Subject: Robot vacuum for our online shop

Hello,

We sell home appliances online and want a round robot vacuum cleaner for flats with hard floors and low rugs. We plan 300,000 a year. Buyers have pets and low furniture, and most have never owned a robot.

It has to run under furniture with 105 mm of room, so please stay below that. The body may be up to 380 mm across, and the robot may weigh up to 3.5 kg. It should clean a path at least 140 mm wide, sweep out the dirt along skirting boards, travel at 0.4 m/s or more and work for an hour on a charge. The bin should hold at least 0.4 litre. The robot must cross door strips 8 mm high, stop at stairs, and notice walls and chair legs. People start it with buttons on top or from a phone.

It must use our existing dock. This has two sprung contacts, 86 mm apart and 46 mm behind the robot's front edge, which meet pads 9 to 11 mm above the floor. It supplies up to 22 V at 1.25 A and sends a 38 kHz infrared beacon.

Every robot travels alone by parcel. In its carton it must survive drops from 0.8 m and a stack that presses on its lid with 200 N. The battery must pass UN 38.3 and the robot IEC 60335-2-2.

Most returns in this class come from hair in the brushes and from worn parts. Owners must be able to clear hair by hand, and to change brushes, filter and battery with no more than one ordinary screwdriver.

Regards,
Product management

# The design

**What the floor and the parcel ask**

I plan for 3.07 kg, or 30 N. At worst the two drive wheels carry all of it, 15 N each. The hardest drive case is the 8 mm door strip. A 72 mm wheel meets its edge 22.6 mm ahead of the axle (√(36² − 28²)), so each wheel needs 15 N × 22.6 mm = 0.34 N m. The speed target needs 106 rpm at the wheel.

A drop from 0.8 m brings 3.07 × 9.81 × 0.8 = 24 J. If the carton's padding gives 20 mm, the mean force is 1,200 N, or 40 g. That sets how the heavy parts must be held.

**A body that can always turn round**

The wheels stand on a line through the middle of a round body, 340 mm wide and 336 mm long. Turning on the spot, it sweeps a circle of about 350 mm. A square front would take a wider brush into corners, but its corners, 170 mm ahead and 170 mm out, would swing at 240 mm. The robot could then not turn beside a wall.

The battery lies ahead of the axle, the cleaning head under and behind it, and the bin at the rear. A side brush at the front right reaches 71 mm from its own axis and about 10 mm past the body's widest point.

The brush's hub stays 8.5 mm above the floor, and only its soft arms reach down. A hub at 3 mm would clear a door strip only while the caster stands on it, so a strip narrower than about 22 mm could catch it. So could any strip that lies more than about 12° askew, because the hub's front is 22 mm behind the caster's contact but 109 mm to its right.

One case remains. The hub's front lies 64 mm outside the line from the caster to the right wheel, and the left wheel 171 mm inside it. While the left wheel alone stands on a strip, the hub's front sinks by 8 × 64 / 171 = 3.0 mm, to 5.5 mm. It meets the strip at that moment if the strip lies about 20° to 30° askew, with the left side first.

**A head that follows the floor**

A fixed head would have to clear 8 mm, which lifts the rollers off the dirt. This one hangs on two parallel links and rides on skids. It can rise 9.5 mm and sink 4 mm from its nominal place. The front of its guard is a 32° ramp that reaches above the 10 mm belly, so a strip lifts the head instead of stopping it.

A six-vaned beater and a bristle roller turn against each other. One motor drives both: a 4:1 stage, then two idlers. The bristle roller's train has one mesh more than the beater's, which reverses it. The bristle roller gets 8 mN m × 11 × 0.9⁴ = 0.058 N m. Four wires across the opening keep cords and rug edges out.

**Wheels that reach down**

If the belly grounds on something thick, a fixed wheel hangs in the air. Each wheel here sits on an arm pivoted 66 mm ahead of it, which swings 22° and drops the wheel 26 mm. The spring pulls 9.6 N at 45 mm above the pivot, which gives 9.6 × 45 / 66 = 6.5 N at the tyre. This is less than the wheel's normal load, so on a flat floor the arm rests on its stop and the body does not bob.

The arm is also the gearbox. Three 4:1 stages make 64:1. Two 8:1 stages would need a 96-tooth output gear, 67 mm across at module 0.7, nearly as large as the tyre.

- Torque: 8 mN m × 64 × 0.9³ = 0.37 N m rated, against 0.34 needed.
- Speed: 9,500 / 64 = 148 rpm, or 0.56 m/s; the drive is held to 0.50 m/s.

The output runs in a bronze bush beside the wheel. Module 0.7 teeth take the slow last stage, and module 0.5 the fast first one.

**Dirt, air and the bin**

The fan sits in the bin, behind the filter. A fan in the chassis would need a second air seal behind the filter; this way two sliding contacts take its place. The 44 mm impeller turns at 13,000 rpm, a tip speed of 30 m/s. A rubber lip on the head's outlet wipes the bin's face as the head moves.

The bin has about 129 cm² of floor and 40 mm of height under the fan tray. With the motor's well and the filter taken off, about 0.45 litre remains.

**Seeing walls, stairs and the dock**

Six infrared pairs look out through a dark band in the bumper. The bumper itself moves 4 mm and works two sprung levers, each in a light barrier. At 0.5 m/s the robot carries 0.38 J, far more than these springs absorb, so lugs on the chassis stop the bumper.

Four cliff sensors look down near the front rim. The front pair is 30 mm ahead of the caster's contact. Stopping in that length takes 0.5² / (2 × 0.03) = 4.2 m/s², before any reaction time.

A clear turret on the bumper gathers the dock's beacon from all round, and two receivers in front steer the robot in.

**Power and leads**

The bought lithium-ion pack holds 14.4 V × 1.8 Ah = 25.9 Wh. At 22 W it lasts 1.18 hours. The motors' current limits add up to 7.5 A, below the pack's 10 A peak.

Wheel modules and head plug into the main board by small cards that float 0.6 mm, with funnels on the sockets. Loose plugs would have to be joined blind, as these modules enter from below. The wheel motor's leads hang in a loop between a clip and the moving arm. The main board also carries the radio for the phone. Its aerial lies at the board's right edge, 28 mm outside the battery, whose cells would screen it.

**Materials at 300,000 a year**

This volume pays for a mould for every shaped plastic piece. Most housings are ABS, laid out for a straight pull where possible, with side cores for pivot holes. The bin's tub, the turret and the windows are PC. Gears alternate between acetal and nylon so that most meshes pair unlike plastics; the motor pinions are hobbed brass. Tyres are compression-moulded natural rubber. Contacts are formed from brass or phosphor bronze strip and nickel plated.

**Putting it together and opening it again**

Sensors, contacts and main board go on the chassis first. Head, wheel modules, side brush drive and battery enter from below, then the bottom cover closes them in. Top cover, bumper and side brush follow.

The owner opens two latches to lift out both rollers, and pulls out the caster by hand. The bin slides off with one button, and the filter slides out of it. The side brush has one screw. For the battery, the bin and side brush come off, then four screws in the bottom cover.

**Check against the brief**

- Height below 105 mm: met, 92 mm over the turret.
- Body up to 380 mm: met, 340 mm; only soft brush tips reach further.
- Mass up to 3.5 kg: met, 3.07 kg.
- Path of 140 mm: met, 155 mm from end to end of the beater's vanes. Within it, four gaps of 4 mm at the wires are left to the air stream. The vanes thus wipe 139 mm, and pick-up in the gaps and on low rugs is to be tested.
- Skirting boards: the brush reaches them if the robot keeps within about 10 mm; pick-up to be tested.
- Speed of 0.4 m/s: met by calculation, 0.50 m/s.
- One hour: not shown. At 22 W a new pack lasts 1.18 hours, but at rated torque the roller, brush and fan motors alone give out 16 W, before losses and the wheels. The mean draw has to be measured; above 25.9 W the pack must grow.
- Bin of 0.4 litre: to be tested. It has about 0.45 litre of room, but its mouth stays open above the flap, whose top is 28 mm above the floor, so dirt may fall back before the bin is full.
- Door strips of 8 mm: missed for those met about 20° to 30° askew with the left side first, to be tested for the rest. While the body is level, belly, raised head and the side brush's hub clear them, the hub by 0.5 mm, and torque suffices, as the motors can briefly give twice the 0.34 N m, but the tyre needs a grip of 0.81 at the edge. The caster's fork hangs 7 mm above the floor and has to slide up on its domed front. The brush's soft arms are 3.4 mm thick at their ends, where only 2 mm remain between strip and belly, so they have to fold or squeeze through. With the left wheel alone on the strip, the hub's front sinks to 5.5 mm and can catch. Before release the hub's lower edge must become a ramp at least 3 mm high, so that a strip lifts it.
- Stairs and obstacles: to be tested, above all on dark floors. If reaction time uses up the 30 mm, the speed must fall.
- Buttons and phone: met for the buttons, with three keys. The phone is to be tested with the radio on the main board, and with the rollers running: their motor's steel can lies about 18 mm from the aerial, and 11 mm with the head raised. A robot that sleeps away from its dock has its radio off and starts by its keys only. That misses the start by phone: the radio must wake at intervals, or the buyer be asked to accept the limit.
- Dock: met; pads 86 mm apart, 46 mm behind the front edge, undersides 9.5 mm above the floor. The charger's 1 A at up to 16.8 V is within the dock's supply. Homing is to be tested.
- Stack of 200 N: to be tested. Four hollow posts carry the lid past the boards at about 3 MPa, but two stand on the deck over the head's bay, whose sag has to be worked out. The turret is about 5 mm proud, so the carton's upper pad, which isn't in the model yet, needs a hole over it and must press on the face plate.
- Drops from 0.8 m: to be tested. At 40 g the 290 g battery pushes with 114 N on the bottom cover; the cover's bending is still to be calculated.
- UN 38.3 and IEC 60335-2-2: to be tested.
- Hair and wear parts: met for rollers, caster and filter, by hand, and for changing the side brush and the battery, with one cross-head screwdriver of size 1. Missed for hair wound above the side brush's hub: it comes free only with the screw out, so the hub must clip on instead. The battery lies behind the side brush's screw and the cover's, so all five are 2.9 mm screws. A 2.2 mm screw in the brush would have a recess of size 0 and take a second screwdriver.

Two weak points stay open. A jammed wheel can draw 1.0 N m, which puts 60 N on the last nylon pinion's teeth, or about 60 MPa (60 / (4.6 × 0.7 × 0.3)). Moist nylon 6 yields at about 45 MPa, so before release the current limit must hold the wheel below 0.7 N m, or the gears must be wider. The controller must also cut a driven wheel's motor once its encoder has stood still for 0.2 s, which isn't programmed yet. The filter's window is only 46 by 38 mm, so airflow will fall as it clogs. How fast is to be tested with dust and hair, and the window enlarged if need be.

design.py (build123d, millimetres) builds the pieces and their assembly, and ends with product, the parts list, where each made piece names the folder of its shop programs. Its other words: bodies: what moves as one, the first standing still; joins: how the copies of a body hold; joints: a tree, each at 0 in the pose drawn; lifted: off the floor for this move; stops: copies that meet at the end of a range; loops: pins that close a linkage; couples: gears, screws, belts and cables; followers: pushed along until they touch; rolls: how it runs on the floor; springs: their two ends; cables: drawn only; order: each copy with the way it comes from, and how far; show: about six seconds of the product at work; along: threaded on before the wire is fixed; bends: pressed aside as the other moves; limbs: a latch, tab or flap that bends as part of its piece; yearly: how many are made in a year; spec: the ratings, loads, sizes and flows of such a product; drives: what moves each axis. Part 1 of 4:

FILE: design.py
"""Round robot vacuum cleaner. It drives toward -y; its left side is +x. Bearings are degrees from the front toward +x."""

import math

from build123d import *


# Mouldings
DRAFT = 0.6
WALL = 2
THIN = 1.6
PILOT, CLEAR, BOSS = 1.7, 2.5, 5  # 2.2 thread-forming screws
BIG_PILOT, BIG_CLEAR, BIG_BOSS = 2.3, 3.2, 6  # 2.9 thread-forming screws
TIGHT, SNUG = 0.04, 0.025  # seats in plastic for pins that are knurled, grooved or shut in: from 3 across, and smaller
GLUE = 0.1  # play in a glued seat
PLAY = 0.12  # a steel pin that turns in plastic
LEAD_IN = 0.3  # chamfer at the mouth of a seat or bearing
GEAR_PIN_L, PIN_SKIN = 14, 0.5  # the gears' pins are shut in by blind holes at both ends

# Top
TOP_Z = 86
DISC_R = 100
PLATE_R = 150.5
PLATE_EDGE_Z = 82
PLATE_BEVEL = (1.8, 0.8)  # the face plate rises round the centre disc: width and height
SKIN = 1.8
ROOF_Z = 77.5  # underside of the top cover
ROOF_TOP = 80
REAR_R = 164
RIM_R, RIM_Z = 151.3, 81
SKIRT_Z = 17
BIN_SEAM = 137.5
KEY_D = 34
RING_IN, RING_OUT = 18.6, 28
KEY_STEMS = [(0, 0), (0, -23.3), (0, 23.3)]
KEY_TRAVEL, KEY_FLOAT, KEY_STOP = 0.3, 0.3, 0.5  # to the click, free play above the switch, and down to the cover's ribs
KEY_FLANGE_Z, KEY_FOOT_Z = TOP_Z - SKIN - KEY_FLOAT - 1.3, 77.7
KEY_LAMPS = [(-9, 0), (9, 0)]
BADGE_AT, BADGE_D, BADGE_T = (0, -67), 21, 0.3
TURRET_AT, TURRET_D, TURRET_TOP = (0, -153.5), 18, 92
LENS_Z, LENS_TOP = 82.5, 89.5
RELEASE_AT, RELEASE_D, RELEASE_TRAVEL = (0, 144), 23, 3.5
DISC_SCREWS = [(x, y) for x in (-60, 60) for y in (-50, 50)]
ROOF_SCREWS = [(97, -62), (96, 58), (19, -110)]
ROOF_POSTS, POST_D = [(30, -31.5), (20, 36)], 6  # they carry a load on the lid past the boards
HOOK_R, HOOK_W, HOOK_Z, HOOK_TURN = 102, 8, 74.6, -10.5  # the face plate's four snap hooks, turned to miss the plugs

# Bumper
BUMP_TRAVEL = 4
BUMPER_NOSE = -172
BUMPER_ARCS = [(168, 52), (330, 62), (45, 97), (300, 102.2)]  # radius, and the heading at which it ends
BUMPER_Z, BUMPER_TOP, BUMPER_WALL = 18.8, 80.8, 2.6
SHOULDER_R = 12
BUMPER_INNER_R, BUMPER_BEVEL = 153.5, 0.8
BAND_Z, BAND_H, BAND_END = 53, 26, -31
BAND_SEAMS, BAND_TICKS = (-18, 19), (-66, -34.5, 7)
STRIP_Z, STRIP_R = 16.4, 160.3
STRIP_SCREWS = (6.5, 22.5, 42, 55.5, 98)  # headings along the bumper
GUIDE_AT = (87, -133)  # the bumper's pegs
LEDGE_Z, LEDGE_NOSE = 70, 159.4
BUFFER = (29, 35)  # bearings between which the bumper bottoms on chassis and cover
EYES = [(14, 14), (33, 33), (50, 65)]  # proximity pairs: bearing, and the heading that they look along
EYE_GAP, EYE_TOE = 14, 4  # between emitter and sensor, whose axes cross 100 ahead
EYE_FLOOR, EYE_Z, EYE_LID = 46, 48.2, 50.4
EYE_R, EYE_BAND, EYE_LEGS = 152.5, (145, 160.5, -55.5, 55.5), 2.2
HOMING_AT = (3.7, -149)  # the two receivers that steer it onto the dock
EYE_SCREWS = [(15, -151), (103, -111)]
CLIFFS = (14, 67)
CLIFF_R, CLIFF_W, CLIFF_T, CLIFF_Z, CLIFF_TOP = 160.3, 27, 6.4, 17.5, 31
CLIFF_LAMP_Z, CLIFF_TILT, CLIFF_SLOT = 29, 15, 4.8  # the lamps' axes cross on the floor; the slot passes their plug
PANE, PANE_AT = (5.4, 4.4, 1), (5, 1.1)  # a window under each lamp: its sizes, and its place along and up the housing
LAMP_PITCH = 2.54
LEVER_PIVOT, LEVER_NOSE, LEVER_Z, LEVER_T = (36, -138), (78.8, -146.1), 36.2, 5
BUMP_BASE_Z = 34
BUMP_SCREWS = [(33, -114), (63, -117)]
BUMP_SPRING_X, BUMP_SPRING_Y = 53, (-138.5, -122.5)
BEAM_AT = (69, -128)

# Chassis
BASE_Z, FLOOR_TOP = 19, 22
DECK_Z, DECK_TOP = 64, 67
HULL_R = 157
WELL_Z, WELL_TOP = 75, 77.3
BAY_X, BAY_FRONT, BAY_REAR = 104.4, -30.2, 80
WELL_FRONT, WELL_REAR = -73.2, 46
BATTERY_X, BATTERY_FRONT = 67, -80.5
BATTERY_Z, CONTACT_Z = 13.5, 61.5
BATTERY_CONTACTS = [(x, -50) for x in (-15, -6, 6, 15)]
SPEAKER_AT = (92, -98)
BOARD_Z, BOARD_T = 68, 1.6
BOARD_X, BOARD_FRONT, BOARD_REAR = 101, -102, 28
BOARD_SCREWS = [(78, 20), (36, -14), (52, -74)]
RADIO_AT = (-90.5, -12)
KEY_BOARD_Z, KEY_BOARD_SCREWS = 73, [(-22, 0), (22, 0)]
FILM_T = 0.25
SOCKET_Z = 59.5
SPRING_T, SPRING_BEND, LEAF_W = 0.3, 1, 3  # contact strip
BIN_CONTACT_W, BIN_TAB_Y = 6, 98
CARD_W, CARD_EARS, CARD_Z, CARD_TOP = 12, 17, 48, 66
CARD_SEAT, CARD_FLOAT, FUNNEL = (53, 56), 0.6, 1.5  # a card floats in its module, and the socket's funnel centres it
WHEEL_CARD, HEAD_CARD = (75, -52), (84, -12)
BAY_STRIP_Y, BAY_STRIP_W, BAY_STRIP_T = 75, 9, 1
BAY_STRIP_SCREWS = [(x, BAY_STRIP_Y) for x in (-80, -30, 30, 80)]
BIN_CONTACT_X, BIN_LEAF_Y, BIN_LEAF_Z = 8, 72, 74.6

# Underside
BELLY_Z, BEVEL_R, BEVEL_SLOPE = 10, 143, 0.39
BELLY_R, BELLY_T = 159.3, 3
BELLY_SCREWS = [(58, -96), (124, 55.5)]
PAD_AT, PAD_W, PAD_L, PAD_T = (43, -126), 17, 19, 0.5
BLADE_W, BLADE_L, BLADE_RISE = 4.8, 8.5, 20  # the rear tab takes a 4.8 x 0.5 push-on receptacle, DIN 46244
CASTER_Y, CASTER_TRAIL, CASTER_D, CASTER_W, CASTER_R = -133, 8, 22, 17, 22
CASTER_TOP, CASTER_ROOF, AXLE_CLIP = 34, CASTER_D + 2.4, 18.5  # the last is the root of the fingers that keep the roller in
STEM_NECK, STEM_CLIP = (4.2, 50.8, 53.2), 45  # the stem's neck (across, from, to), and the root of the fingers that catch in it

# Wheel modules; places in the side view are (y, z)
TRACK, WHEEL_D, WHEEL_W = 235, 72, 17
RIM_D, TREAD_BLOCKS, TREAD_H = 61, 20, 2
BEAD_W, BEAD_H, BEAD_KEYS, BEAD_KEY_W = 6, 0.7, 4, 5  # the tyre's bead snaps into the rim's groove, between keys
AXLE = (0, WHEEL_D / 2)
PIVOT, DROP = (-66, 21), 22
PINION_TEETH, WHEEL_TEETH = 12, 48  # three stages of 4:1
MODULES = (0.5, 0.6, 0.7)
SHIFT = 0.3
STAGE = [m * (PINION_TEETH + WHEEL_TEETH) / 2 for m in MODULES]
WHEEL_MOTOR, FIRST_GEAR, SECOND_GEAR = [(AXLE[0] - sum(STAGE[k:]), AXLE[1]) for k in range(3)]
ARM_X, ARM_SPLIT, ARM_DOME = 126.8, 134.8, 139.2
GEAR_X = ARM_X + WALL + 0.3
ARM_R, ARM_NOSE_R = 19.5, 12.3
BUSH = (10, 13, 16, 4, 1)  # bore, outside, flange, length and the flange's thickness
ARM_SCREWS = [(-33, 51.2), (-33, 20), (21.5, 36)]
SPRING_PEG, SPRING_X, SPRING_END = (-50, 66), 132, (37.4, 64)
SPRING_POST, SPRING_POST_Z = (SPRING_X, SPRING_END[0] + 2.2), 60.6
BARREL_X = 104
HOUSING_Z, MOTOR_BAY_Z = 73, 53  # roofs of the wheel housing
HOUSING_SCREWS, HOUSING_DEEP_SCREW = [(112, 52.5), (135.5, 52.5)], (75, -66)
STOP_X = (135.2, 137.6)  # the rib that stops the arm on its way up
HORN_STOP = (-30, 54, 60)  # where the hanging arm's horn lies flat on a second rib: y, and from z to z
CABLE_CLIP, CLIP_GAP = (80.5, -61), 1.4

# The wheels' drop switch, as sold
SWITCH_SWING = 28  # lever's travel; it switches between 6 and 14 degrees
SWITCH_HX = -5.4  # lever's hinge along x
SWITCH_HY = 5.3  # lever's hinge above the mounting holes
SWITCH_REACH = 10.8  # lever's length from its hinge
SWITCH_LIFT = 30  # lever's slope at rest
SWITCH_WIDE = 3.2  # lever width
SWITCH_L = 12.8  # case length
SWITCH_H = 6.5  # case height
SWITCH_T = 5.8  # case thickness
SWITCH_BELOW = 1.5  # mounting holes above the case's foot
SWITCH_PITCH = 6.5  # between the mounting holes
SWITCH_HOLE = 2  # mounting hole
SWITCH_TX = [-5.08, 0, 5.08]  # terminals along x
SWITCH_TERM_W = 1.2  # terminal width
SWITCH_TERM_L = 3.5  # terminal length
SWITCH_TERM_T = 0.5  # terminal thickness

# Motors: can diameter and length, shaft diameter and length, boss diameter, and the two screws: centres, thread and pitch
BIG_MOTOR = (27.7, 37.8, 2.3, 7.6, 10, 16, 2.5, 0.45)  # size 385
SMALL_MOTOR = (24.4, 30.8, 2, 7, 6.4, 17, 3, 0.5)  # size 370
MOTOR_SEAT, MOTOR_TAB = 1.5, 9.1  # the wall under the screws' heads; solder tags from the axis
ENCODER_Z, MAGNET_Z = 40.3, 43  # behind the motor's face

# Cleaning head
BEATER, BEATER_R = (11, 15.2), 14
BRISTLES = (50, 23.2)
ROLLER_X = (-78, 78)
SHAFT_D, SHAFT_X = 4, (-84, 89)
DRIVE_SQUARE = 7
WIRES = [2 + 35 * (k - 1.5) for k in range(4)]
WIRE_Y, WIRE_D, WIRE_BEND, WIRE_TOP, WIRE_TAIL = (-11, 73), 1.2, 1.8, 9, 2
HEAD_X = (-86, 89.5)
HEAD_FRONT, HEAD_REAR = -25, 78
GUARD_Z, GUARD_HINGE, GUARD_OPEN = 3, (-21.5, 14), 101.9
RAMP, NOSE_R = 32, 3.5  # the guard's front rises to above the belly, so that a step lifts the head
SKID_X, SKID_Z = (82.5, 85.5), 1.6  # drawn with the bristles just touching: the head sinks onto its skids, and bends them 1.3
SHELF_Z, SILL_Z = 18.4, 32.5  # the housing's front shelf, and the top of the guard's rear wall
LIP_FOOT, LIP_TIP, LIP_FLARE = 14, 82.5, (3, 8.6)  # the seal against the bin; it spreads sideways and upward
KNUCKLE_X, KNUCKLE_W, KNUCKLE_R = 79.3, 5, 3.2
LATCH_SCREW_Y, LATCH_FOOT_Z = 64.7, 8
LATCH_X, LATCH_Y, LATCH_W, CATCH_Y, CATCH_Z, LATCH_SWING = (-93, 95), 68.2, 8, 74.6, 13, 4.5
HEAD_MOTOR = (-11, 40)
HEAD_MODULE, HEAD_PINION, IDLER_TEETH, BEATER_TEETH, BRISTLE_TEETH = 0.8, 12, 24, 22, 33
CASE_STEP, CASE_SPLIT = -92.9, -98.2
CASE_SCREWS, CASE_LID_SCREWS = [(-13, 18), (20, 43), (66, 45.5)], [(-3.5, 25.5), (31, 21), (50.5, 41)]
SOCKET_D, SOCKET_X = 13, -80
CAP_X, CAP_BODY = 79, 10
DIRT_SENSOR, PIEZO_D, PIEZO_T = (0, 24), 20, 0.6
LINK_X, LINK_Y, LINK_Z, LINK_SAG, HEAD_LIFT = (-25, 55), (-23.5, -2), (40, 54), 4, 9.5
HEAD_REST, HEAD_DROP = (27, 40), 4  # the head can follow the floor this far down, to its rests
CARRIER_TOP = 60
CARRIER_SCREWS = [(71, -35.5), (110.5, 66)]

# Side brush
BRUSH_AT, BRUSH_R, BRUSH_ANGLE, BRUSH_HUB_D = (-109, -90.5), 71, 216, 24
BRUSH_GEAR, BRUSH_MOTOR = (-96, -98), (-82, -98)
BRUSH_MODULE, BRUSH_PINION, BRUSH_MID_TEETH, BRUSH_TEETH = 0.5, 10, 46, 50
BRUSH_CASE_TOP = 28.6
BRUSH_FOOT, BRUSH_ARM_Z = 8.5, (10.4, 13)  # the hub's underside, above a door strip, and the roots of the soft arms
BRUSH_SCREWS, BRUSH_LID_SCREW = [(-89, -78.5), (-84, -118)], (-73, -98)
BRUSH_TERMINAL, BRUSH_BOARD_D, BRUSH_BOARD_BORE, TAG_SLOT = 6, 23, 7, (2.4, 1)
ARM_W, ARM_SQUEEZE = 4.3, 0.3  # the soft arms, in the hub's slots

# Bin
BIN_FRONT, BIN_X, BIN_FOOT_X, BIN_LEDGE, BIN_TOP = 82, 103, 98.4, 20.2, 70
BIN_PULL = 100
BIN_SCREWS = [(30, 144.5), (90, 108)]
FLAP_HINGE, FLAP_TOP, FLAP_OPEN = (85.2, 15.4), 28, 100
FLAP_X, CATCH_ROOT, CATCH_SWING = BIN_FOOT_X - SKIN - 0.6, 18.2, 3.6  # a sprung finger at each end keeps the flap shut
MOUTH_Z, MOUTH_X = (12.4, 53.2), 83  # above the flap it is as wide as the head's outlet
FAN_AT, FAN_D, FAN_BLADES = (-44, 115.5), 44, 9
TRAY_Z, FAN_SEAT, SHROUD_Z = 53, 50.5, 63
TRAY_SCREWS = [(-66, 91.5), (10, 91.5)]
FAN_LEADS, FAN_VENT, VENT_D = (-17, 99), (-54, 138), 5  # exhaust air goes down the vent, past the motor and back beside its leads
DUCT_X = (-70, -42)
FILTER = (22, 68, 93, 131)  # x and y of its window
SEAL_T, SEAL_SQUEEZE = 2, 0.3  # the filter's foam
FILTER_TOP, FILTER_RIM, FILTER_PULL = TRAY_Z - SEAL_T * (1 - SEAL_SQUEEZE), 3.2, 55
HOOK_Y, HOOK_CATCH = (120, 124), 2.2
RELEASE_FLANGE, RELEASE_FOOT = 26, 58.6  # the bin button's flange, and the end of its skirt


# Sketches and features that the pieces share


def polar(r, bearing):
    return r * math.sin(math.radians(bearing)), -r * math.cos(math.radians(bearing))


def pairs(*points):
    """Each point on the left, and its twin on the right."""
    return [(side * x, y) for x, y in points for side in ((1, -1) if x else (1,))]


def meet(a, to_a, b, to_b):
    """The point at these distances from a and b, to the left of the way from a to b."""
    span = math.dist(a, b)
    turn = math.atan2(b[1] - a[1], b[0] - a[0]) + math.acos((to_a**2 + span**2 - to_b**2) / (2 * to_a * span))
    return a[0] + to_a * math.cos(turn), a[1] + to_a * math.sin(turn)


def swung(point, centre, angle):
    p = Vector(point[0] - centre[0], point[1] - centre[1]).rotate(Axis.Z, angle)
    return centre[0] + p.X, centre[1] + p.Y


def eased(sketch, *corners):
    """The sketch with the corner nearest to each (x, y, radius) rounded."""
    with BuildSketch() as plan:
        add(sketch)
        for x, y, r in corners:
            fillet(plan.vertices().sort_by_distance((x, y, 0))[0], r)
    return plan.sketch


def poly(*corners):
    """A polygon; a corner with a third number is rounded to it."""
    with BuildSketch() as plan:
        Polygon(*[c[:2] for c in corners], align=None)
    return eased(plan.sketch, *[c for c in corners if len(c) == 3])


def rect(x0, x1, y0, y1, r=0):
    with BuildSketch() as plan:
        with Locations(((x0 + x1) / 2, (y0 + y1) / 2)):
            RectangleRounded(abs(x1 - x0), abs(y1 - y0), r) if r else Rectangle(abs(x1 - x0), abs(y1 - y0))
    return plan.sketch


def pad(width, length, *at, r=0):
    with BuildSketch() as plan:
        with Locations(*(at or [(0, 0)])):
            RectangleRounded(width, length, r) if r else Rectangle(width, length)
    return plan.sketch


def discs(d, *at):
    with BuildSketch() as plan:
        with Locations(*(at or [(0, 0)])):
            Circle(d / 2)
    return plan.sketch


def lobes(*circles):
    """A belt round circles (centre, radius) that are listed anticlockwise."""
    rim = lambda c, a: (c[0][0] + c[1] * math.cos(a), c[0][1] + c[1] * math.sin(a))
    steps = list(zip(circles, circles[1:] + circles[:1]))
    out = [math.atan2(b[1] - a[1], b[0] - a[0]) - math.acos((r - s) / math.dist(a, b)) for (a, r), (b, s) in steps]
    with BuildSketch() as plan:
        with BuildLine():
            for k, (here, there) in enumerate(steps):
                ThreePointArc(rim(here, out[k - 1]), rim(here, out[k - 1] + (out[k] - out[k - 1]) % math.tau / 2), rim(here, out[k]))
                Line(rim(here, out[k]), rim(there, out[k]))
        make_face()
    return plan.sketch


def sector(r0, r1, start, end):
    middle = (start + end) / 2
    with BuildSketch() as plan:
        with BuildLine():
            ThreePointArc(polar(r0, start), polar(r0, middle), polar(r0, end))
            Line(polar(r0, end), polar(r1, end))
            ThreePointArc(polar(r1, end), polar(r1, middle), polar(r1, start))
            Line(polar(r1, start), polar(r0, start))
        make_face()
    return plan.sketch


def both(sketch):
    with BuildSketch() as plan:
        add(sketch)
        mirror(about=Plane.YZ)
    return plan.sketch


def around(sketch, *angles):
    with BuildSketch() as plan:
        for angle in angles:
            add(sketch, rotation=angle)
    return plan.sketch


def spaced(count, first=0):
    return [first + 360 * k / count for k in range(count)]


def gear(module, teeth, shift=0):
    """Involute spur teeth, 20 degrees, each thinned for backlash; the first lies on +x."""
    pitch, angle = module * teeth / 2, math.radians(20)
    base, tip, root = pitch * math.cos(angle), pitch + module * (1 + shift), pitch - module * (1.25 - shift)
    involute = lambda r: math.tan(a := math.acos(min(base / r, 1))) - a
    half = lambda r: (math.pi / 2 + 2 * shift * math.tan(angle) - 0.12) / teeth + involute(pitch) - involute(r)
    low = max(base, root)
    radii = (low, (low + tip) / 2, tip)
    edges = []
    for k in range(teeth):
        at = lambda r, side, n=k: Vector(r, 0).rotate(Axis.Z, 360 * n / teeth + side * math.degrees(half(r)))
        edges += [Edge.make_three_point_arc(*[at(r, side) for r in radii]) for side in (-1, 1)]
        edges += [Edge.make_line(at(tip, -1), at(tip, 1)), Edge.make_line(at(root, 1), at(root, -1, k + 1))]
        edges += [Edge.make_line(at(root, side), at(low, side)) for side in (-1, 1) if low > root]
    with BuildSketch() as plan:
        add(Face(Wire(edges)))
    return plan.sketch


def ribbon(path, thick, radius):
    """The side view of a strip that is bent along a centre line, with this inside radius."""
    points = [Vector(p) for p in path]
    normals = [(b - a).normalized().rotate(Axis.Z, 90) for a, b in zip(points, points[1:])]
    sides = {1: [], -1: []}
    for point, a, b in zip(points, normals[:1] + normals, normals + normals[-1:]):
        for side, corners in sides.items():
            corner = point + (a + b) * (side * thick / 2 / (1 + a.dot(b)))
            bend = side * a.cross(b).Z
            corners.append((corner.X, corner.Y, radius + thick * (bend < 0)) if abs(bend) > 1e-6 else (corner.X, corner.Y))
    return poly(*sides[1], *sides[-1][::-1])


def prism(sketch, z0, z1, draft=None, on=Plane.XY):
    """The sketch extruded from z0 to z1, narrowing on its way; up to 3 high it needs no draft."""
    draft = DRAFT * (abs(z1 - z0) > 3) if draft is None else draft
    start, way, solids = on.offset(z0), on.z_dir * (z1 - z0), []
    for face in sketch.faces():
        solid = Solid.extrude(start * face, way)
        walls = [f for f in solid.faces() if abs(f.normal_at().dot(on.z_dir)) < 0.5]
        solids.append(solid.draft(walls, Plane(start.origin, z_dir=way), draft) if draft else solid)
    return Part(solids)


def turned(section, at=(0, 0), start=0, end=360):
    """The section (radius, z) revolved about an upright axis, between two bearings."""
    place = Pos(*at) * Rot(Z=start - 90) * Plane.XZ.location
    return Solid.revolve(place * section.face(), end - start, Axis((*at, 0), (0, 0, 1)))


def boss(sketch, z0, z1, draft=None, on=Plane.XY):
    add(prism(sketch, z0, z1, draft, on))


def pocket(sketch, z0, z1, draft=None, on=Plane.XY):
    add(prism(sketch, z0, z1, draft, on), mode=Mode.SUBTRACT)


def holes(d, z0, z1, *at, on=Plane.XY):
    pocket(discs(d, *at), z0, z1, 0, on)


def mouths(d, z0, z1, *at, on=Plane.XY):
    """Lead-ins at z0, for holes that run on toward z1."""
    pocket(discs(d + 2 * LEAD_IN, *at), z0, z0 + math.copysign(LEAD_IN + 0.1, z1 - z0), 45, on)


def seats(d, z0, z1, *at, on=Plane.XY):
    """Holes for pins, shafts and bushes, with a lead-in at z0."""
    holes(d, z0, z1, *at, on=on)
    mouths(d, z0, z1, *at, on=on)


def bore(d, z0, z1):
    """A hole on the axis, with a lead-in at each end."""
    seats(d, z0, z1)
    mouths(d, z1, z0)


def square_socket(width, z0, z1):
    pocket(pad(width, width, r=0.5), z0, z1)
    pocket(pad(width + 2 * LEAD_IN, width + 2 * LEAD_IN, r=0.5 + LEAD_IN), z0, z0 + math.copysign(LEAD_IN + 0.1, z1 - z0), 45)


def pilots(d, z0, z1, *at, on=Plane.XY):
    """Cored holes for thread-forming screws, a little wide at the mouth."""
    pocket(discs(d + 0.1, *at), z0, z1, 0.55, on)


def cut(*solids):
    add(list(solids), mode=Mode.SUBTRACT)


def other_hand(piece):
    with BuildPart() as part:
        add(piece)
        mirror(about=Plane.YZ, mode=Mode.REPLACE)
    return part.part


SIDE = Plane.YZ  # sketches in (y, z), heights along x
FRONT = Plane.XZ  # sketches in (x, z), heights along -y


# Body: covers, bumper and chassis


def notched(radius, grow=0):
    """A round plate with the notches for the turret and the bin button."""
    front = poly((0, -126.5 + 1.4 * grow, 18 + grow), (-40, -166.5 + 1.4 * grow), (40, -166.5 + 1.4 * grow))
    rear = poly((0, 114 - 1.9 * grow, 17 + grow), (34, 168 - 1.9 * grow), (-34, 168 - 1.9 * grow))
    return eased(discs(2 * radius) - front - rear, *[(x, y, 12 - grow) for x, y in pairs((23, -149), (22, 149))])


def shell_section():
    """Rim, shoulder and skirt of the rear half, as (radius, z)."""
    return poly((RIM_R, RIM_Z), (REAR_R - 0.7, RIM_Z, 10), (REAR_R, SKIRT_Z), (REAR_R - 2.2, SKIRT_Z), (REAR_R - 2.9, RIM_Z - 2.2, 7.8), (RIM_R, RIM_Z - 2.2))


def belly(radius, lift=0):
    """All that lies above the underside, which is flat in the middle and bevelled toward the rim."""
    return poly((0, BELLY_Z + lift), (BEVEL_R, BELLY_Z + lift, 20), (radius, BELLY_Z + lift + BEVEL_SLOPE * (radius - BEVEL_R)), (radius, 90), (0, 90))


def well_envelope(radius, top, bevel):
    return turned(poly((0, BASE_Z), (radius, BASE_Z), (radius - 0.6, top - bevel), (radius - 0.6 - bevel, top), (0, top)), start=180, end=540)


def bumper_arcs():
    """Centre, radius and both headings of each arc of the bumper's left half."""
    point, start, arcs = Vector(0, BUMPER_NOSE), 0, []
    for radius, end in BUMPER_ARCS:
        centre = point - Vector(polar(radius, start))
        arcs.append((centre, radius, start, end))
        point, start = centre + Vector(polar(radius, end)), end
    return arcs


def on_bumper(heading, offset=0):
    centre, radius, _, _ = next(arc for arc in bumper_arcs() if abs(heading) <= arc[3])
    point = centre + Vector(polar(radius + offset, abs(heading)))
    return math.copysign(point.X, heading), point.Y


def wrapped(section):
    """A section (offset outward, z) carried along the bumper."""
    (centre, radius, _, end), *flanks = bumper_arcs()
    with BuildPart() as part:
        add(turned(Pos(radius, 0) * section, (0, centre.Y), -end, end))
        for centre, radius, start, end in flanks:
            add([turned(Pos(radius, 0) * section, (centre.X, centre.Y), start, end), turned(Pos(radius, 0) * section, (-centre.X, centre.Y), -end, -start)])
    return part.part


def band_ends(gap):
    return prism(rect(-200, BAND_END + gap, BAND_Z - 14.6 - gap, BAND_Z + 14.6 + gap, 14.2 + gap), -200, 200, 0, SIDE)


def strip_screws():
    return pairs(*[on_bumper(heading, -4.3) for heading in STRIP_SCREWS])


def cliff_plan(grow=0, reach=0):
    """The four cliff sensors seen from below."""
    return around(rect(-CLIFF_W / 2 - grow, CLIFF_W / 2 + grow, -CLIFF_R - CLIFF_T / 2 - grow, -CLIFF_R + CLIFF_T / 2 + grow + reach, 1.5 + grow), *[s * a for a in CLIFFS for s in (1, -1)])


def eye_places(part):
    """The six emitters (1) or sensors (-1), which look along their own -y. The window throws an emitter's glare away from its sensor."""
    return [Rot(Z=s * bearing) * Pos(0, -EYE_R, EYE_Z) * Rot(Z=s * (aim - bearing)) * Pos(s * part * EYE_GAP / 2, 0) * Rot(Z=-s * part * EYE_TOE) for bearing, aim in EYES for s in (1, -1)]


def card_slot(end):
    """The seat of a card that lies along x and slides in from end, past two nubs."""
    half, reach = BOARD_T / 2 + CARD_FLOAT, CARD_W / 2 + CARD_FLOAT
    side = [(-reach, half), (reach, half), (reach, BOARD_T / 2 - 0.3), (reach + 2, BOARD_T / 2 - 0.3), (reach + 4, half), (end, half)]
    return poly(*side, *[(x, -y) for x, y in side[::-1]])


def ring_key_plan(gap, flange=0):
    return (discs(2 * (RING_OUT - gap + flange)) - discs(2 * (RING_IN + gap))) & rect(-40, 40, -40, -0.6 - gap)


def brush_case_plan(grow=0):
    return lobes((BRUSH_GEAR, 14 + grow), (BRUSH_MOTOR, 14 + grow)) + discs(30 + 2 * grow, BRUSH_AT)


def make_face_plate():
    wide, high = PLATE_BEVEL

    def crown(drop, inner, outer, lean):
        with BuildSketch() as section:
            with BuildLine():
                ThreePointArc(crest := (inner + lean + wide, TOP_Z + high - drop), (125, TOP_Z - 0.8 - drop), (outer, PLATE_EDGE_Z - drop))
                Polyline((outer, PLATE_EDGE_Z - drop), (outer, ROOF_TOP), (inner, ROOF_TOP), (inner + lean, TOP_Z - drop), crest)
            make_face()
        return section.sketch

    with BuildPart() as part:
        add(turned(eased(crown(0, DISC_R + 0.3, PLATE_R, 0.12), (PLATE_R, PLATE_EDGE_Z, 1.4), (DISC_R + wide, TOP_Z + high, 2))))
        add(prism(notched(PLATE_R + 0.5), ROOF_TOP, TOP_Z + 1, 1), mode=Mode.INTERSECT)
        cut(turned(crown(SKIN, HOOK_R + 0.6, PLATE_R - 1.8, 0.12)) & prism(notched(PLATE_R - 1, 1.6), ROOF_TOP, TOP_Z, 1))
        hook = poly((HOOK_R - 1, ROOF_TOP), (HOOK_R - 0.9, HOOK_Z - 1.8), (HOOK_R - 0.1, HOOK_Z - 1.8), (HOOK_R + 0.45, HOOK_Z - 0.4), (HOOK_R + 0.45, HOOK_Z), (HOOK_R, HOOK_Z), (HOOK_R, ROOF_TOP))
        add([Rot(Z=a) * prism(hook, -HOOK_W / 2, HOOK_W / 2, 0, SIDE) for a in spaced(4, HOOK_TURN)])
    return part.part


def make_centre_disc():
    under = TOP_Z - SKIN
    with BuildPart() as part:
        add(turned(poly((0, TOP_Z), (DISC_R - 0.2, TOP_Z, 1), (DISC_R - 0.1, ROOF_TOP), (DISC_R - 1.6, ROOF_TOP), (DISC_R - 1.7, under), (0, under))))
        boss(discs(BOSS, *DISC_SCREWS), under, ROOF_TOP)
        boss(discs(68) - discs(65.6), under, ROOF_TOP)
        boss(around(rect(33.5, DISC_R - 1, -0.55, 0.55), *spaced(6)), under, under - 3)
        holes(PILOT, ROOF_TOP, under + 0.7, *DISC_SCREWS)
        pocket(discs(KEY_D + 0.5) + around(ring_key_plan(0), 0, 180), under, TOP_Z)
        holes(BADGE_D + 0.4, TOP_Z, TOP_Z - BADGE_T, BADGE_AT)
    return part.part


def make_badge():
    with BuildPart() as part:
        boss(discs(BADGE_D), 0, BADGE_T)
    return part.part


def make_clean_button():
    under, r = TOP_Z - SKIN, KEY_D / 2
    with BuildPart() as part:
        add(turned(poly((0, TOP_Z), (r, TOP_Z, 0.8), (r, under - KEY_FLOAT), (r + 1.2, under - KEY_FLOAT), (r + 1.2, KEY_FLANGE_Z), (r - 1.5, KEY_FLANGE_Z), (r - 1.5, under + 0.2), (0, under + 0.2))))
        boss(discs(3.6), under + 0.2, KEY_FOOT_Z)
    return part.part


def make_ring_key():
    under = TOP_Z - SKIN - KEY_FLOAT
    with BuildPart() as part:
        boss(ring_key_plan(0.25), under, TOP_Z)
        boss(ring_key_plan(0.25, 1.6) - discs(2 * RING_OUT - 3.4), under, KEY_FLANGE_Z)
        boss(discs(3.6, KEY_STEMS[1]), under, KEY_FOOT_Z)
        holes(3, TOP_Z, TOP_Z - 0.2, KEY_STEMS[1])  # dimple for the fingertip
    return part.part


def make_top_cover():
    edge = PLATE_R - 1
    with BuildPart() as part:
        boss(notched(edge), ROOF_Z, ROOF_TOP)
        quarter = shell_section() + rect(edge - 1, RIM_R + 1.8, ROOF_Z, ROOF_TOP)
        add(turned(quarter) & prism(both(sector(100, 200, 90.6, BIN_SEAM - 0.25)), ROOF_Z + 4, SKIRT_Z, 0.55))
        # The sunken ledge that the bumper rides on
        nose = poly((0, 0), polar(240, -55), (0, -240), polar(240, 55))
        add(prism(notched(edge), ROOF_Z, LEDGE_Z, -DRAFT) & prism(nose, LEDGE_Z, ROOF_Z, DRAFT))
        boss((sector(128, 160, -54.5, 54.5) & pad(400, 2 * LEDGE_NOSE)) + both(sector(159, 164.5, *BUFFER)) + pad(11, 14, *pairs((GUIDE_AT[0], GUIDE_AT[1] + 2.5)), r=5), LEDGE_Z, LEDGE_Z + WALL)
        pocket(notched(edge - WALL, WALL), LEDGE_Z, ROOF_Z)
        for x, y in pairs(GUIDE_AT):
            pocket(lobes(((x, y), 1.8), ((x, y + BUMP_TRAVEL), 1.8)).moved(Pos(0, 0.2)), LEDGE_Z, LEDGE_Z + WALL)
        pocket(rect(-4.5, 4.5, -170, -146.5, 4), LEDGE_Z, LEDGE_Z + WALL)  # the turret's lead is laid in from the front
        # Ribs over the bin, and the slot for its hook
        bay = rect(-BIN_X, BIN_X, BIN_FRONT + 1, 170) & discs(2 * edge - 4)
        ribs = pad(1.2, 160, *pairs((26, 120), (52, 120), (78, 120))) + (discs(252) - discs(249.6) - pad(52, 400))
        boss(ribs & bay, ROOF_Z, BIN_TOP + WALL + 0.4)
        pocket(rect(-10.5, 10.5, HOOK_Y[0] - 1, HOOK_Y[1] + 0.2), ROOF_Z, ROOF_TOP)
        boss(discs(BOSS, *KEY_BOARD_SCREWS), ROOF_Z, KEY_BOARD_Z + BOARD_T)
        boss(discs(182) - discs(178.4) + (discs(120) - discs(116.4)) + around(rect(37, 90, -0.9, 0.9), *spaced(12, 15)), ROOF_TOP, ROOF_TOP + 1)  # stiffening ribs
        boss(discs(KEY_D + 1) - discs(KEY_D - 2) + (discs(2 * RING_OUT + 2) - discs(2 * RING_OUT - 1)), ROOF_TOP, KEY_FLANGE_Z - KEY_STOP)  # a hard push on a key lands here
        holes(PILOT, KEY_BOARD_Z, ROOF_TOP, *KEY_BOARD_SCREWS)
        holes(4, ROOF_Z, ROOF_TOP, *KEY_STEMS)
        holes(5, ROOF_Z, ROOF_TOP, *KEY_LAMPS)  # light for the clean button
        holes(CLEAR, ROOF_Z, ROOF_TOP, *DISC_SCREWS)
        holes(4.6, ROOF_Z, ROOF_Z + 0.4, *DISC_SCREWS)
        holes(BIG_CLEAR, ROOF_Z, ROOF_TOP, *pairs(*ROOF_SCREWS))
        boss(around(rect(-6, 6, HOOK_R + 0.05, HOOK_R + 1.7), *spaced(4, HOOK_TURN)), ROOF_Z, HOOK_Z)
        pocket(around(rect(-HOOK_W / 2 - 0.2, HOOK_W / 2 + 0.2, HOOK_R - 1.9, HOOK_R + 0.05), *spaced(4, HOOK_TURN)), ROOF_Z, ROOF_TOP)
    return part.part


def bumper_inside():
    """The room within the bumper's wall, as (offset, z)."""
    return poly((-40, BUMPER_Z), (0.3 - BUMPER_WALL, BUMPER_Z), (-0.3 - BUMPER_WALL, BUMPER_TOP - 2.4, SHOULDER_R - BUMPER_WALL), (-40, BUMPER_TOP - 2.4))


def make_bumper():
    low, high, under = BAND_Z - BAND_H / 2, BAND_Z + BAND_H / 2, BUMPER_TOP - 2.4
    x, y = TURRET_AT
    tongue = lambda grow: poly((x, y + 19.8 - math.sqrt(2) * grow, 14 - grow), *pairs((x + 40, y - 20.2 - math.sqrt(2) * grow)))
    opening = lambda grow: eased(discs(2 * (BUMPER_INNER_R + grow), (0, -3.5)) - tongue(grow), (22, -155, 14 + grow), (-22, -155, 14 + grow))
    with BuildPart() as part:
        add(wrapped(poly((-36, BUMPER_Z), (0.3, BUMPER_Z), (-0.32, BUMPER_TOP, SHOULDER_R), (-36, BUMPER_TOP)) - bumper_inside()))
        pocket(opening(0), BUMPER_TOP + 1, BUMPER_Z, 1)
        pocket(opening(BUMPER_BEVEL + 0.2), BUMPER_TOP + 0.2, BUMPER_TOP - BUMPER_BEVEL - 0.2, 45)
        add(turned(poly((0, under), (13, under), (13, BUMPER_TOP + 0.2, 1.5), (11.3, LENS_Z, 2), (0, LENS_Z)), TURRET_AT))
        holes(14, under, LENS_Z, TURRET_AT)
        # Screw ribs for the strip, and the pegs that guide the bumper
        boss(discs(4.4, *strip_screws()), BUMPER_Z, 72, -DRAFT)
        add(prism(discs(5.5, *strip_screws()), 72, 79, 0) & wrapped(bumper_inside()))
        pilots(PILOT, BUMPER_Z, BUMPER_Z + 9, *strip_screws())
        boss(pad(7, 1.4, *pairs(GUIDE_AT)) + pad(1.4, 4, *pairs((GUIDE_AT[0], GUIDE_AT[1] - 2))), under + 0.3, LEDGE_Z + WALL + 0.1)
        boss(discs(3.3, *pairs(GUIDE_AT)), under + 0.3, LEDGE_Z - 0.5)
        cut(wrapped(poly((1, low - 0.5), (-1.35, low + 0.3), (-1.5, BAND_Z), (-1.35, high - 0.3), (1, high + 0.5))) & band_ends(0.15))
        # Each lamp and each homing receiver has its own opening behind the band
        for place in eye_places(1) + eye_places(-1):
            across, ahead, _ = (place * Pos(0, -17)).position
            if abs(across) < on_bumper(STRIP_SCREWS[2])[0]:
                pocket(pad(8, 8, (across, EYE_Z), r=2), -ahead + 8, -ahead - 12, 0, FRONT)
            else:
                pocket(pad(8, 8, (ahead, EYE_Z), r=2), across + math.copysign(8, across), across - math.copysign(12, across), 0, SIDE)
        pocket(both(rect(2.6, 14.6, EYE_Z - 4, EYE_Z + 4, 2)), 1 - BUMPER_NOSE, -4 - BUMPER_NOSE, 0, FRONT)
    return part.part


def make_window():
    low, high = BAND_Z - BAND_H / 2, BAND_Z + BAND_H / 2
    with BuildPart() as part:
        add(wrapped(poly((0.02, low), (0.2, BAND_Z), (-0.15, high), (-1.35, high - 0.45), (-1.5, BAND_Z), (-1.35, low + 0.45))) & band_ends(0))
        for headings, width, z0, z1 in ((BAND_SEAMS, 0.9, low - 1, high + 1), (BAND_TICKS, 1.6, low + 2, low + 10)):
            for heading in headings:
                groove = poly((-width / 2 - 0.4, -1), (width / 2 + 0.4, -1), (width / 2, 0.18), (-width / 2, 0.18))
                pocket(Pos(*on_bumper(heading)) * Rot(Z=heading) * groove, z0, z1, 0)
    return part.part


def make_bumper_strip():
    with BuildPart() as part:
        add(wrapped(poly((-20, STRIP_Z), (0.3, STRIP_Z, 1.2), (0.3, BUMPER_Z), (-20, BUMPER_Z))))
        holes(2 * STRIP_R, STRIP_Z, BUMPER_Z, (0, -BUMP_TRAVEL))
        for step in range(3):
            pocket(Pos(0, -BUMP_TRAVEL * step / 2) * cliff_plan(0.6, 6), STRIP_Z, BUMPER_Z)
        holes(CLEAR, STRIP_Z, BUMPER_Z, *strip_screws())
        holes(4.6, STRIP_Z, STRIP_Z + 1.1, *strip_screws())
    return part.part


def make_turret_lens():
    r = TURRET_D / 2
    with BuildPart() as part:  # its cone throws light from all round down on the receiver
        add(turned(poly((3.5, 77), (6.8, 77), (6.95, 80), (6.95, LENS_Z), (r + 0.6, LENS_Z), (r + 0.6, LENS_Z + 0.8), (r, LENS_Z + 2), (r - 0.4, LENS_TOP), (r - 2, LENS_TOP), (r - 2, LENS_TOP - 1.8), (0, LENS_Z + 1.5), (0, LENS_Z - 0.5), (3.5, LENS_Z - 0.5))))
    return part.part


def make_turret_cap():
    r = TURRET_D / 2
    with BuildPart() as part:
        add(turned(poly((0, TURRET_TOP), (r + 0.3, TURRET_TOP, 1), (r + 0.3, LENS_TOP), (r - 1.98, LENS_TOP), (r - 1.98, LENS_TOP - 1.6), (r - 3.2, LENS_TOP - 1.6), (r - 3.2, LENS_TOP + 0.8), (0, LENS_TOP + 0.8))))
    return part.part


def make_bottom_cover():
    top, seat = BELLY_Z + BELLY_T - 0.5, BASE_Z - WALL
    screws = pairs(*BELLY_SCREWS)
    dish = lambda lift: turned(poly((14, 5), (43, 5), (43, BELLY_Z - 0.3 + lift), (33, BELLY_Z + 3.2 + lift, 16), (14, BELLY_Z + 3.2 + lift)), BRUSH_AT)
    under = turned(belly(163)) - dish(0)
    with BuildPart() as part:
        add(under - (turned(belly(164, BELLY_T)) - dish(SKIN)))
        plan = discs(2 * BELLY_R) + both(sector(150, REAR_R - 2.5, 90.5, BIN_SEAM + 5))
        plan -= rect(-102.6, 102.6, BAY_FRONT, BIN_FRONT - 1) + rect(-BIN_FOOT_X - 0.6, BIN_FOOT_X + 0.6, BIN_FRONT - 2, 170)
        plan -= both(rect(107.3, 160, -45, 41, 4) & discs(296))
        plan -= discs(2 * CASTER_R + 2, (0, CASTER_Y)) + discs(31, BRUSH_AT) + pad(PAD_W + 1, PAD_L + 1, *pairs(PAD_AT), r=1) + cliff_plan(0.6, 2)
        add(prism(plan, 5, BASE_Z - 0.1, 0), mode=Mode.INTERSECT)
        boss(discs(10.5, *screws), top, BASE_Z)
        pocket(discs(7.2, *screws), BELLY_Z, seat)
        holes(BIG_CLEAR, seat, BASE_Z, *screws)
        add(prism(both(rect(BIN_FOOT_X + 0.9, BIN_FOOT_X + 2.9, BIN_FRONT + 1, 120)), BELLY_Z + 1, BIN_LEDGE - 0.2) & turned(belly(163, 1)))  # the bin's rails
        boss(pad(1.4, 40, *pairs((20, -57), (50, -57))), top, BATTERY_Z)
        boss(pad(130, 2, (0, -85), (0, -106)) + pad(2, 21, *pairs((0, -95.5), (32, -95.5))) + pad(26, 2, *pairs((118, 76), (114, 88))), top, BASE_Z - 0.2)
        # Tread that keeps the belly from sticking on a threshold
        pocket(pad(52, 32, (0, -88), r=5), BELLY_Z, BELLY_Z + 0.7)
        studs = [(4 * i, -88 + 4 * j) for i in range(-5, 6) for j in range(-3, 4) if (i + j) % 2]
        boss(Sketch([Pos(*at) * poly((2.7, 0), (0, 2.7), (-2.7, 0), (0, -2.7)) for at in studs]), BELLY_Z + 0.7, BELLY_Z)
    return part.part

def make_chassis():
    floor, wall = FLOOR_TOP, 3
    caster = (0, CASTER_Y)
    tower = discs(33, BRUSH_MOTOR)
    with BuildPart() as part:
        # Floor, front wall and the lugs that keep the bumper down and stop it
        lugs = both(sector(150, 165.65, *BUFFER) + sector(150, 166, 74.5, 78.5)) & pad(321.6, 340)
        boss(discs(2 * HULL_R) + lugs - rect(-BAY_X, BAY_X, BAY_FRONT, 170), BASE_Z, floor)
        boss(sector(HULL_R - 2.6, HULL_R - 0.05, -64, 64), floor, BUMP_BASE_Z)
        boss(both(sector(HULL_R - 4, HULL_R - 0.6, 107.8, 137.8)), floor, DECK_Z)
        boss(both(pad(60, 2.6, (135, 76), (135, 90)) & discs(2 * HULL_R - 4.6)), floor, DECK_Z - 3)
        boss(pad(2, 66, *pairs((27.8, -114))) + pad(100, 2, *pairs((76, -106.5))) - pad(90, 9, *pairs((110, -106.5))), floor, BUMP_BASE_Z - 1)
        # The shells of the pockets
        boss(rect(-BAY_X - wall, BAY_X + wall, BAY_FRONT - wall, 114) - rect(-BAY_X + 3, BAY_X - 3, BAY_REAR, 170), BASE_Z, DECK_TOP)
        boss(rect(-BATTERY_X - wall, BATTERY_X + wall, BATTERY_FRONT - wall, BAY_FRONT - 1, 5), BASE_Z, DECK_TOP)
        boss(rect(-108, 108, WELL_FRONT - wall, BAY_FRONT - 1), BASE_Z, DECK_TOP)
        add(prism(both(rect(BAY_X + 0.2, 170, WELL_FRONT - wall, WELL_REAR + 2.6)), BASE_Z, WELL_TOP) & well_envelope(HULL_R, WELL_TOP, 4))
        boss(brush_case_plan(2.4), BASE_Z, BRUSH_CASE_TOP + 2.6)
        boss(tower, BASE_Z, DECK_TOP)
        boss(discs(2 * CASTER_R + 6, caster), BASE_Z, CASTER_TOP + 3)
        boss(cliff_plan(1.4, 1), BASE_Z, CLIFF_TOP + THIN)
        # Screw bosses and ribs
        below = pairs(*BELLY_SCREWS, *HOUSING_SCREWS, CARRIER_SCREWS[1])
        boss(discs(BIG_BOSS, *below) + pad(4, 4.4, *pairs((BAY_X + 4, CARRIER_SCREWS[1][1]), (112, WELL_REAR + 3.8), (135.5, WELL_REAR + 3.8))), floor, 33)
        boss(discs(BOSS, *BRUSH_SCREWS), floor, 29)
        boss(discs(BOSS, *BAY_STRIP_SCREWS), DECK_TOP, 70)
        boss(discs(BIG_BOSS, *pairs(*ROOF_SCREWS[:2])), DECK_TOP, ROOF_Z)
        boss(discs(8.6, *pairs(ROOF_SCREWS[2])), floor, ROOF_Z)
        boss(discs(POST_D, *pairs(*ROOF_POSTS)), DECK_TOP, ROOF_Z)
        pocket(discs(POST_D - 3, *pairs(*ROOF_POSTS)), ROOF_Z, DECK_TOP + 1)
        boss(discs(BOSS + 0.6, *pairs(*BOARD_SCREWS)), DECK_TOP, BOARD_Z)
        boss(discs(BOSS, *pairs(*BUMP_SCREWS)), floor, BUMP_BASE_Z)
        boss(discs(BOSS, *pairs(*EYE_SCREWS)), floor, EYE_FLOOR - WALL)
        boss(discs(BOSS + 0.6, *pairs((BIN_CONTACT_X, BIN_LEAF_Y))), DECK_TOP, BIN_LEAF_Z)
        boss(pad(180, 1.3, (0, 36), (0, 50), (0, 64)) + pad(1.3, 28, *pairs((20, 50), (55, 50), (89.35, 50))), DECK_TOP, DECK_TOP + 3)
        # The pockets
        pocket(rect(-BAY_X, BAY_X, BAY_FRONT, 170), BASE_Z, DECK_Z)
        pocket(rect(-BAY_X + 0.47, BAY_X - 0.47, BAY_REAR, 170), DECK_Z, DECK_TOP)
        pocket(rect(-BATTERY_X, BATTERY_X, BATTERY_FRONT, BAY_FRONT - WALL, 3), BASE_Z, DECK_Z)
        pocket(both(rect(BATTERY_X + WALL, 110, WELL_FRONT, BAY_FRONT - WALL) - rect(60, 74.6, -39.2, 0)), BASE_Z, DECK_Z)
        cut(prism(both(rect(BAY_X + WALL, 170, WELL_FRONT, WELL_REAR)), BASE_Z, WELL_Z) & well_envelope(HULL_R - 2.2, WELL_Z, 2.8))
        pocket(brush_case_plan(0.4), BASE_Z, BRUSH_CASE_TOP + 0.6)
        pocket(discs(28.4, BRUSH_MOTOR), BASE_Z, DECK_Z)
        pocket(discs(2 * CASTER_R + 2, caster), BASE_Z, CASTER_TOP + 1)
        pocket(cliff_plan(), BASE_Z, CLIFF_TOP)
        pocket(around(pad(CLIFF_W - 0.3, CLIFF_SLOT, (0, -CLIFF_R)), *[s * a for a in CLIFFS for s in (1, -1)]), CLIFF_TOP, CLIFF_TOP + THIN)
        # Caster socket, seats of the charging pads and of the speaker
        stem, (neck, _, collar) = (CASTER_STEM[2] + PLAY) / 2, STEM_NECK
        boss(discs(9.4, caster), CASTER_TOP, STEM_CLIP)
        finger = poly((stem, STEM_CLIP), (stem + 1.3, STEM_CLIP), (stem + 1.2, collar + 0.2), (stem + 0.2, collar + 0.2), (neck / 2 + 0.05, collar - 0.45), (neck / 2 + 0.05, collar - 1), (stem, collar - 2))
        add(turned(finger, caster) & prism(pad(10, 3.4, caster), STEM_CLIP, collar + 1))
        seats(2 * stem, CASTER_TOP, STEM_CLIP, caster)
        boss(pad(PAD_W - 1, PAD_L - 3.6, *pairs(PAD_AT), r=1), BASE_Z, BELLY_Z)
        pocket(pad(PAD_W - 4.2, PAD_L - 6.8, *pairs(PAD_AT)), floor, BELLY_Z + THIN)
        pocket(pad(BLADE_W + 0.2, PAD_T + 0.5, *pairs(*[(PAD_AT[0], PAD_AT[1] + s * (PAD_L - PAD_T) / 2) for s in (1, -1)])), BASE_Z, floor)
        boss(discs(31.4, SPEAKER_AT), floor, floor + 3)
        holes(28 + 2 * GLUE, floor, floor + 3, SPEAKER_AT)
        holes(3, BASE_Z, floor, SPEAKER_AT, *[swung((SPEAKER_AT[0] + 7, SPEAKER_AT[1]), SPEAKER_AT, a) for a in spaced(6)])
        # Pilot holes
        pilots(BIG_PILOT, BASE_Z, 31.5, *below, *pairs(CARRIER_SCREWS[0]))
        pocket(discs(4.4, *pairs(CARRIER_SCREWS[0])), DECK_TOP, 33)
        boss(discs(BIG_BOSS, *pairs(HOUSING_DEEP_SCREW)), DECK_Z, MOTOR_BAY_Z + 1.5)
        pilots(BIG_PILOT, MOTOR_BAY_Z + 1.5, DECK_Z, *pairs(HOUSING_DEEP_SCREW))
        pilots(PILOT, BASE_Z, 27.5, *BRUSH_SCREWS)
        holes(PILOT, DECK_Z, 70, *BAY_STRIP_SCREWS)
        pocket(discs(5.2, *pairs(ROOF_SCREWS[2])), BASE_Z, DECK_TOP + 2)
        pilots(BIG_PILOT, ROOF_Z, DECK_TOP + 2, *pairs(*ROOF_SCREWS))
        boss(discs(BOSS + 0.6, *pairs(*BOARD_SCREWS)) + pad(1.6, 10, *pairs((BOARD_SCREWS[2][0], -44))), DECK_Z, CONTACT_Z + 0.3)  # these also keep the battery off its contacts' limit
        pilots(PILOT, BOARD_Z, CONTACT_Z + 1.1, *pairs(*BOARD_SCREWS))
        pilots(PILOT, BUMP_BASE_Z, BUMP_BASE_Z - 8, *pairs(*BUMP_SCREWS))
        pilots(PILOT, EYE_FLOOR - WALL, CASTER_TOP + 3, *pairs(*EYE_SCREWS))
        pilots(PILOT, BIN_LEAF_Z, DECK_TOP, *pairs((BIN_CONTACT_X, BIN_LEAF_Y)))
        # Openings for the battery's and the brush motor's contacts, and for the modules' sockets
        pocket(rect(-20, 20, -66, -47, 5) + pad(7, 18, *pairs(WHEEL_CARD)) + pad(18, 7, HEAD_CARD), DECK_Z, DECK_TOP)
        pocket(pad(5.4, 15, *[(BRUSH_MOTOR[0] + s * BRUSH_TERMINAL, BRUSH_MOTOR[1] + 3) for s in (1, -1)], r=1), DECK_Z, DECK_TOP)
    return part.part


# Sensors, contacts and boards


def cliff_lamp(side):
    """Where a lamp's flange lies in the housing; the lamp shines along its own z."""
    return Pos(side * CLIFF_LAMP_Z * math.tan(math.radians(CLIFF_TILT)), 0, CLIFF_LAMP_Z - CLIFF_Z) * Rot(Y=180 + side * CLIFF_TILT)


def make_cliff_housing():
    """One of two like halves. They shut each lamp into a black tube of its own, behind its own window."""
    top, half, end = CLIFF_TOP - CLIFF_Z, CLIFF_T / 2 - 0.2, CLIFF_W / 2 - 0.25
    lip, finger, (x, z) = top + THIN + 0.05, CLIFF_SLOT / 2 - 0.2, PANE_AT
    tube = turned(poly((0, -5), (1.6, -5), (1.6, -0.1), (2, -0.1), (2, 1.1), (1.6, 1.1), (1.6, 14), (0, 14)))
    with BuildPart() as part:
        boss(pad(2 * end, 2 * half, r=1.5) & rect(-end, end, 0, half), 0, top, 0)
        cut(cliff_lamp(1) * tube, cliff_lamp(-1) * tube)
        pocket(pad(PANE[0] + 0.2, PANE[1] + 0.2, *pairs((x, 0))), z - 0.05, z + PANE[2] + 0.05, 0)
        boss(discs(1.5, (10.4, 3.6)), 0, 1.2, on=FRONT)  # a pin and its hole align the halves
        seats(1.6, 0, -1.5, (-10.4, 3.6), on=FRONT)
        # A finger at each end snaps over the chassis
        pocket(both(rect(end - 2.05, end - 1.05, 0, half) + rect(end - 1.05, end, finger, half)), top, 7, 0)
        boss(both(poly((end - 1.05, top), (end, top), (end, lip), (end + 0.5, lip), (end + 0.48, lip + 0.3), (end - 0.1, lip + 1.6), (end - 1.05, lip + 1.6))), 0, -finger, on=FRONT)
    return part.part


def make_cliff_window():
    with BuildPart() as part:
        boss(pad(*PANE[:2]), 0, PANE[2])
    return part.part


def make_bump_base():
    (px, py), (y0, y1), top = LEVER_PIVOT, BUMP_SPRING_Y, BUMP_BASE_Z + WALL
    with BuildPart() as part:
        boss(poly((28, -110, 3), (28, -143, 3), (50, -143), (78, -131, 3), (78, -122, 3), (66, -110, 3)), BUMP_BASE_Z, top)
        boss(discs(4.4, LEVER_PIVOT), top, LEVER_Z + LEVER_T + 0.2)
        boss(rect(BUMP_SPRING_X - 4.2, BUMP_SPRING_X + 4.2, y1 - 6, y1 + THIN) - rect(BUMP_SPRING_X - 2.7, BUMP_SPRING_X + 2.7, y1 - 7, y1), top, top + 5.5)
        holes(PILOT, BUMP_BASE_Z, 42, (px, py))
        holes(CLEAR, BUMP_BASE_Z, top, *BUMP_SCREWS)
        pocket(pad(12 + GLUE, 5 + GLUE, BEAM_AT), BUMP_BASE_Z, top)
    return part.part


def make_right_bump_base():
    return other_hand(make_bump_base())


def make_bump_lever():
    """Alike on both faces, so that it is turned over for the right side."""
    (px, py), back, half = LEVER_PIVOT, BUMP_SPRING_Y[0], LEVER_T / 2
    plan = discs(8.4, LEVER_PIVOT) + rect(px, BEAM_AT[0] + 2, back - 3.4, back) + lobes(((BEAM_AT[0] + 1, back - 1.7), 1.6), (LEVER_NOSE, 3)) + rect(BEAM_AT[0] - 0.6, BEAM_AT[0] + 0.6, back - 1, BEAM_AT[1] - 2.2)
    with BuildPart() as part:
        boss(plan, -half, half, 0)
        boss(discs(3.6, (BUMP_SPRING_X, 0)), -back, -back - 2.5, 0, FRONT)
        holes(4.65, -half, half, LEVER_PIVOT)
        holes(2.6, -half, half, LEVER_NOSE)
    return part.part


def make_eye_carrier():
    """Black channels for the lamps and the homing receivers; the eye board is their lid."""
    (x, y), front = HOMING_AT, -EYE_BAND[1] - 1
    at_lamps = lambda plan: Sketch([Pos(Z=-EYE_Z) * place * plan for place in eye_places(1) + eye_places(-1)])
    homing = lambda wall: both(poly((max(x - 2.9 - wall, 0), y + 1.8 + wall), (max(x - 2.9 - wall, 0), y - 3), (2.7 * (not wall), front), (11 + wall, front), (x + 2.9 + wall, y - 2), (x + 2.9 + wall, y + 1.8 + wall)))
    with BuildPart() as part:
        boss(sector(*EYE_BAND), EYE_FLOOR - WALL, EYE_FLOOR)
        boss((at_lamps(rect(-3.3, 3.3, -12, 4.4)) + homing(1.3) + discs(BOSS + 0.4, *pairs(*EYE_SCREWS))) & sector(*EYE_BAND), EYE_FLOOR, EYE_LID, 1)
        pocket(at_lamps(rect(-1.6, 1.6, -13, 0) + rect(-2.05, 2.05, -1.2, 3.1)) + homing(0), EYE_LID, EYE_FLOOR)
        holes(CLEAR, EYE_FLOOR - WALL, EYE_LID, *pairs(*EYE_SCREWS))
    return part.part


def eye_legs(place):
    return [tuple((place * Pos(s * LAMP_PITCH / 2, EYE_LEGS)).position)[:2] for s in (1, -1)]


def make_eye_board():
    with BuildPart() as part:
        boss(sector(*EYE_BAND), 0, BOARD_T)
        holes(CLEAR, 0, BOARD_T, *pairs(*EYE_SCREWS))
        holes(0.9, 0, BOARD_T, *[leg for place in eye_places(1) + eye_places(-1) for leg in eye_legs(place)])
    return part.part


def dip(z, slope):
    """The corner of a contact strip whose bend, between two equal slopes, reaches down to z."""
    return z + SPRING_T / 2 - (SPRING_BEND + SPRING_T / 2) * (math.hypot(1, slope) - 1)


TAB_FOLD = 3  # the tabs of pads and plates are folded over after fitting
PAD_END, PAD_TAB_Z = (PAD_L - PAD_T) / 2, FLOOR_TOP - BELLY_Z + PAD_T / 2
PAD_PATH = [(-PAD_END - TAB_FOLD, PAD_TAB_Z), (-PAD_END, PAD_TAB_Z), (-PAD_END, -PAD_T / 2), (PAD_END, -PAD_T / 2), (PAD_END, PAD_TAB_Z), swung((PAD_END - BLADE_L, PAD_TAB_Z), (PAD_END, PAD_TAB_Z), -BLADE_RISE)]
LEAF_PATH = [(0, 3), (0, -SPRING_T / 2), (-3, -SPRING_T / 2), (-12, dip(CONTACT_Z - BOARD_Z, 0.7)), (-14.5, dip(CONTACT_Z - BOARD_Z, 0.7) + 1.75)]
BIN_DIP = dip(BIN_TOP + WALL + PAD_T - BIN_LEAF_Z, 0.41)
BIN_LEAF_PATH = [(-4, SPRING_T / 2), (9, SPRING_T / 2), (19, BIN_DIP), (23.5, BIN_DIP + 4)]  # free, its tip is still 1 above the bin's plate
BIN_PLATE_PATH = [(-13, PAD_T / 2), (0, PAD_T / 2), (0, -WALL - PAD_T / 2), (TAB_FOLD, -WALL - PAD_T / 2)]
BAY_STRIP_PATH = [(x, z - BAY_STRIP_T / 2) for x, z in ((-100, -9), (-100, 0), (100, 0), (100, -9))]


def make_charging_pad(path=PAD_PATH):
    with BuildPart() as part:
        boss(ribbon(path, PAD_T, PAD_T), -BLADE_W / 2, BLADE_W / 2, 0, SIDE)
        boss(pad(PAD_W, PAD_L - 4 * PAD_T - 0.4, r=1), -PAD_T, 0)
    return part.part


def make_contact_leaf():
    with BuildPart() as part:
        boss(ribbon(LEAF_PATH, SPRING_T, SPRING_BEND), -LEAF_W / 2, LEAF_W / 2, 0, SIDE)
    return part.part


def make_bin_leaf():
    with BuildPart() as part:
        boss(ribbon(BIN_LEAF_PATH, SPRING_T, SPRING_BEND), -BIN_CONTACT_W / 2, BIN_CONTACT_W / 2, 0, SIDE)
        holes(CLEAR, 0, SPRING_T)
    return part.part


def make_bin_plate(path=BIN_PLATE_PATH):
    with BuildPart() as part:
        boss(ribbon(path, PAD_T, PAD_T), -BIN_CONTACT_W / 2, BIN_CONTACT_W / 2, 0, SIDE)
    return part.part


def make_bay_strip():
    with BuildPart() as part:
        boss(ribbon(BAY_STRIP_PATH, BAY_STRIP_T, BAY_STRIP_T), -BAY_STRIP_W / 2, BAY_STRIP_W / 2, 0, SIDE)
        holes(CLEAR, -BAY_STRIP_T, 0, *[(0, x) for x, _ in BAY_STRIP_SCREWS])
    return part.part
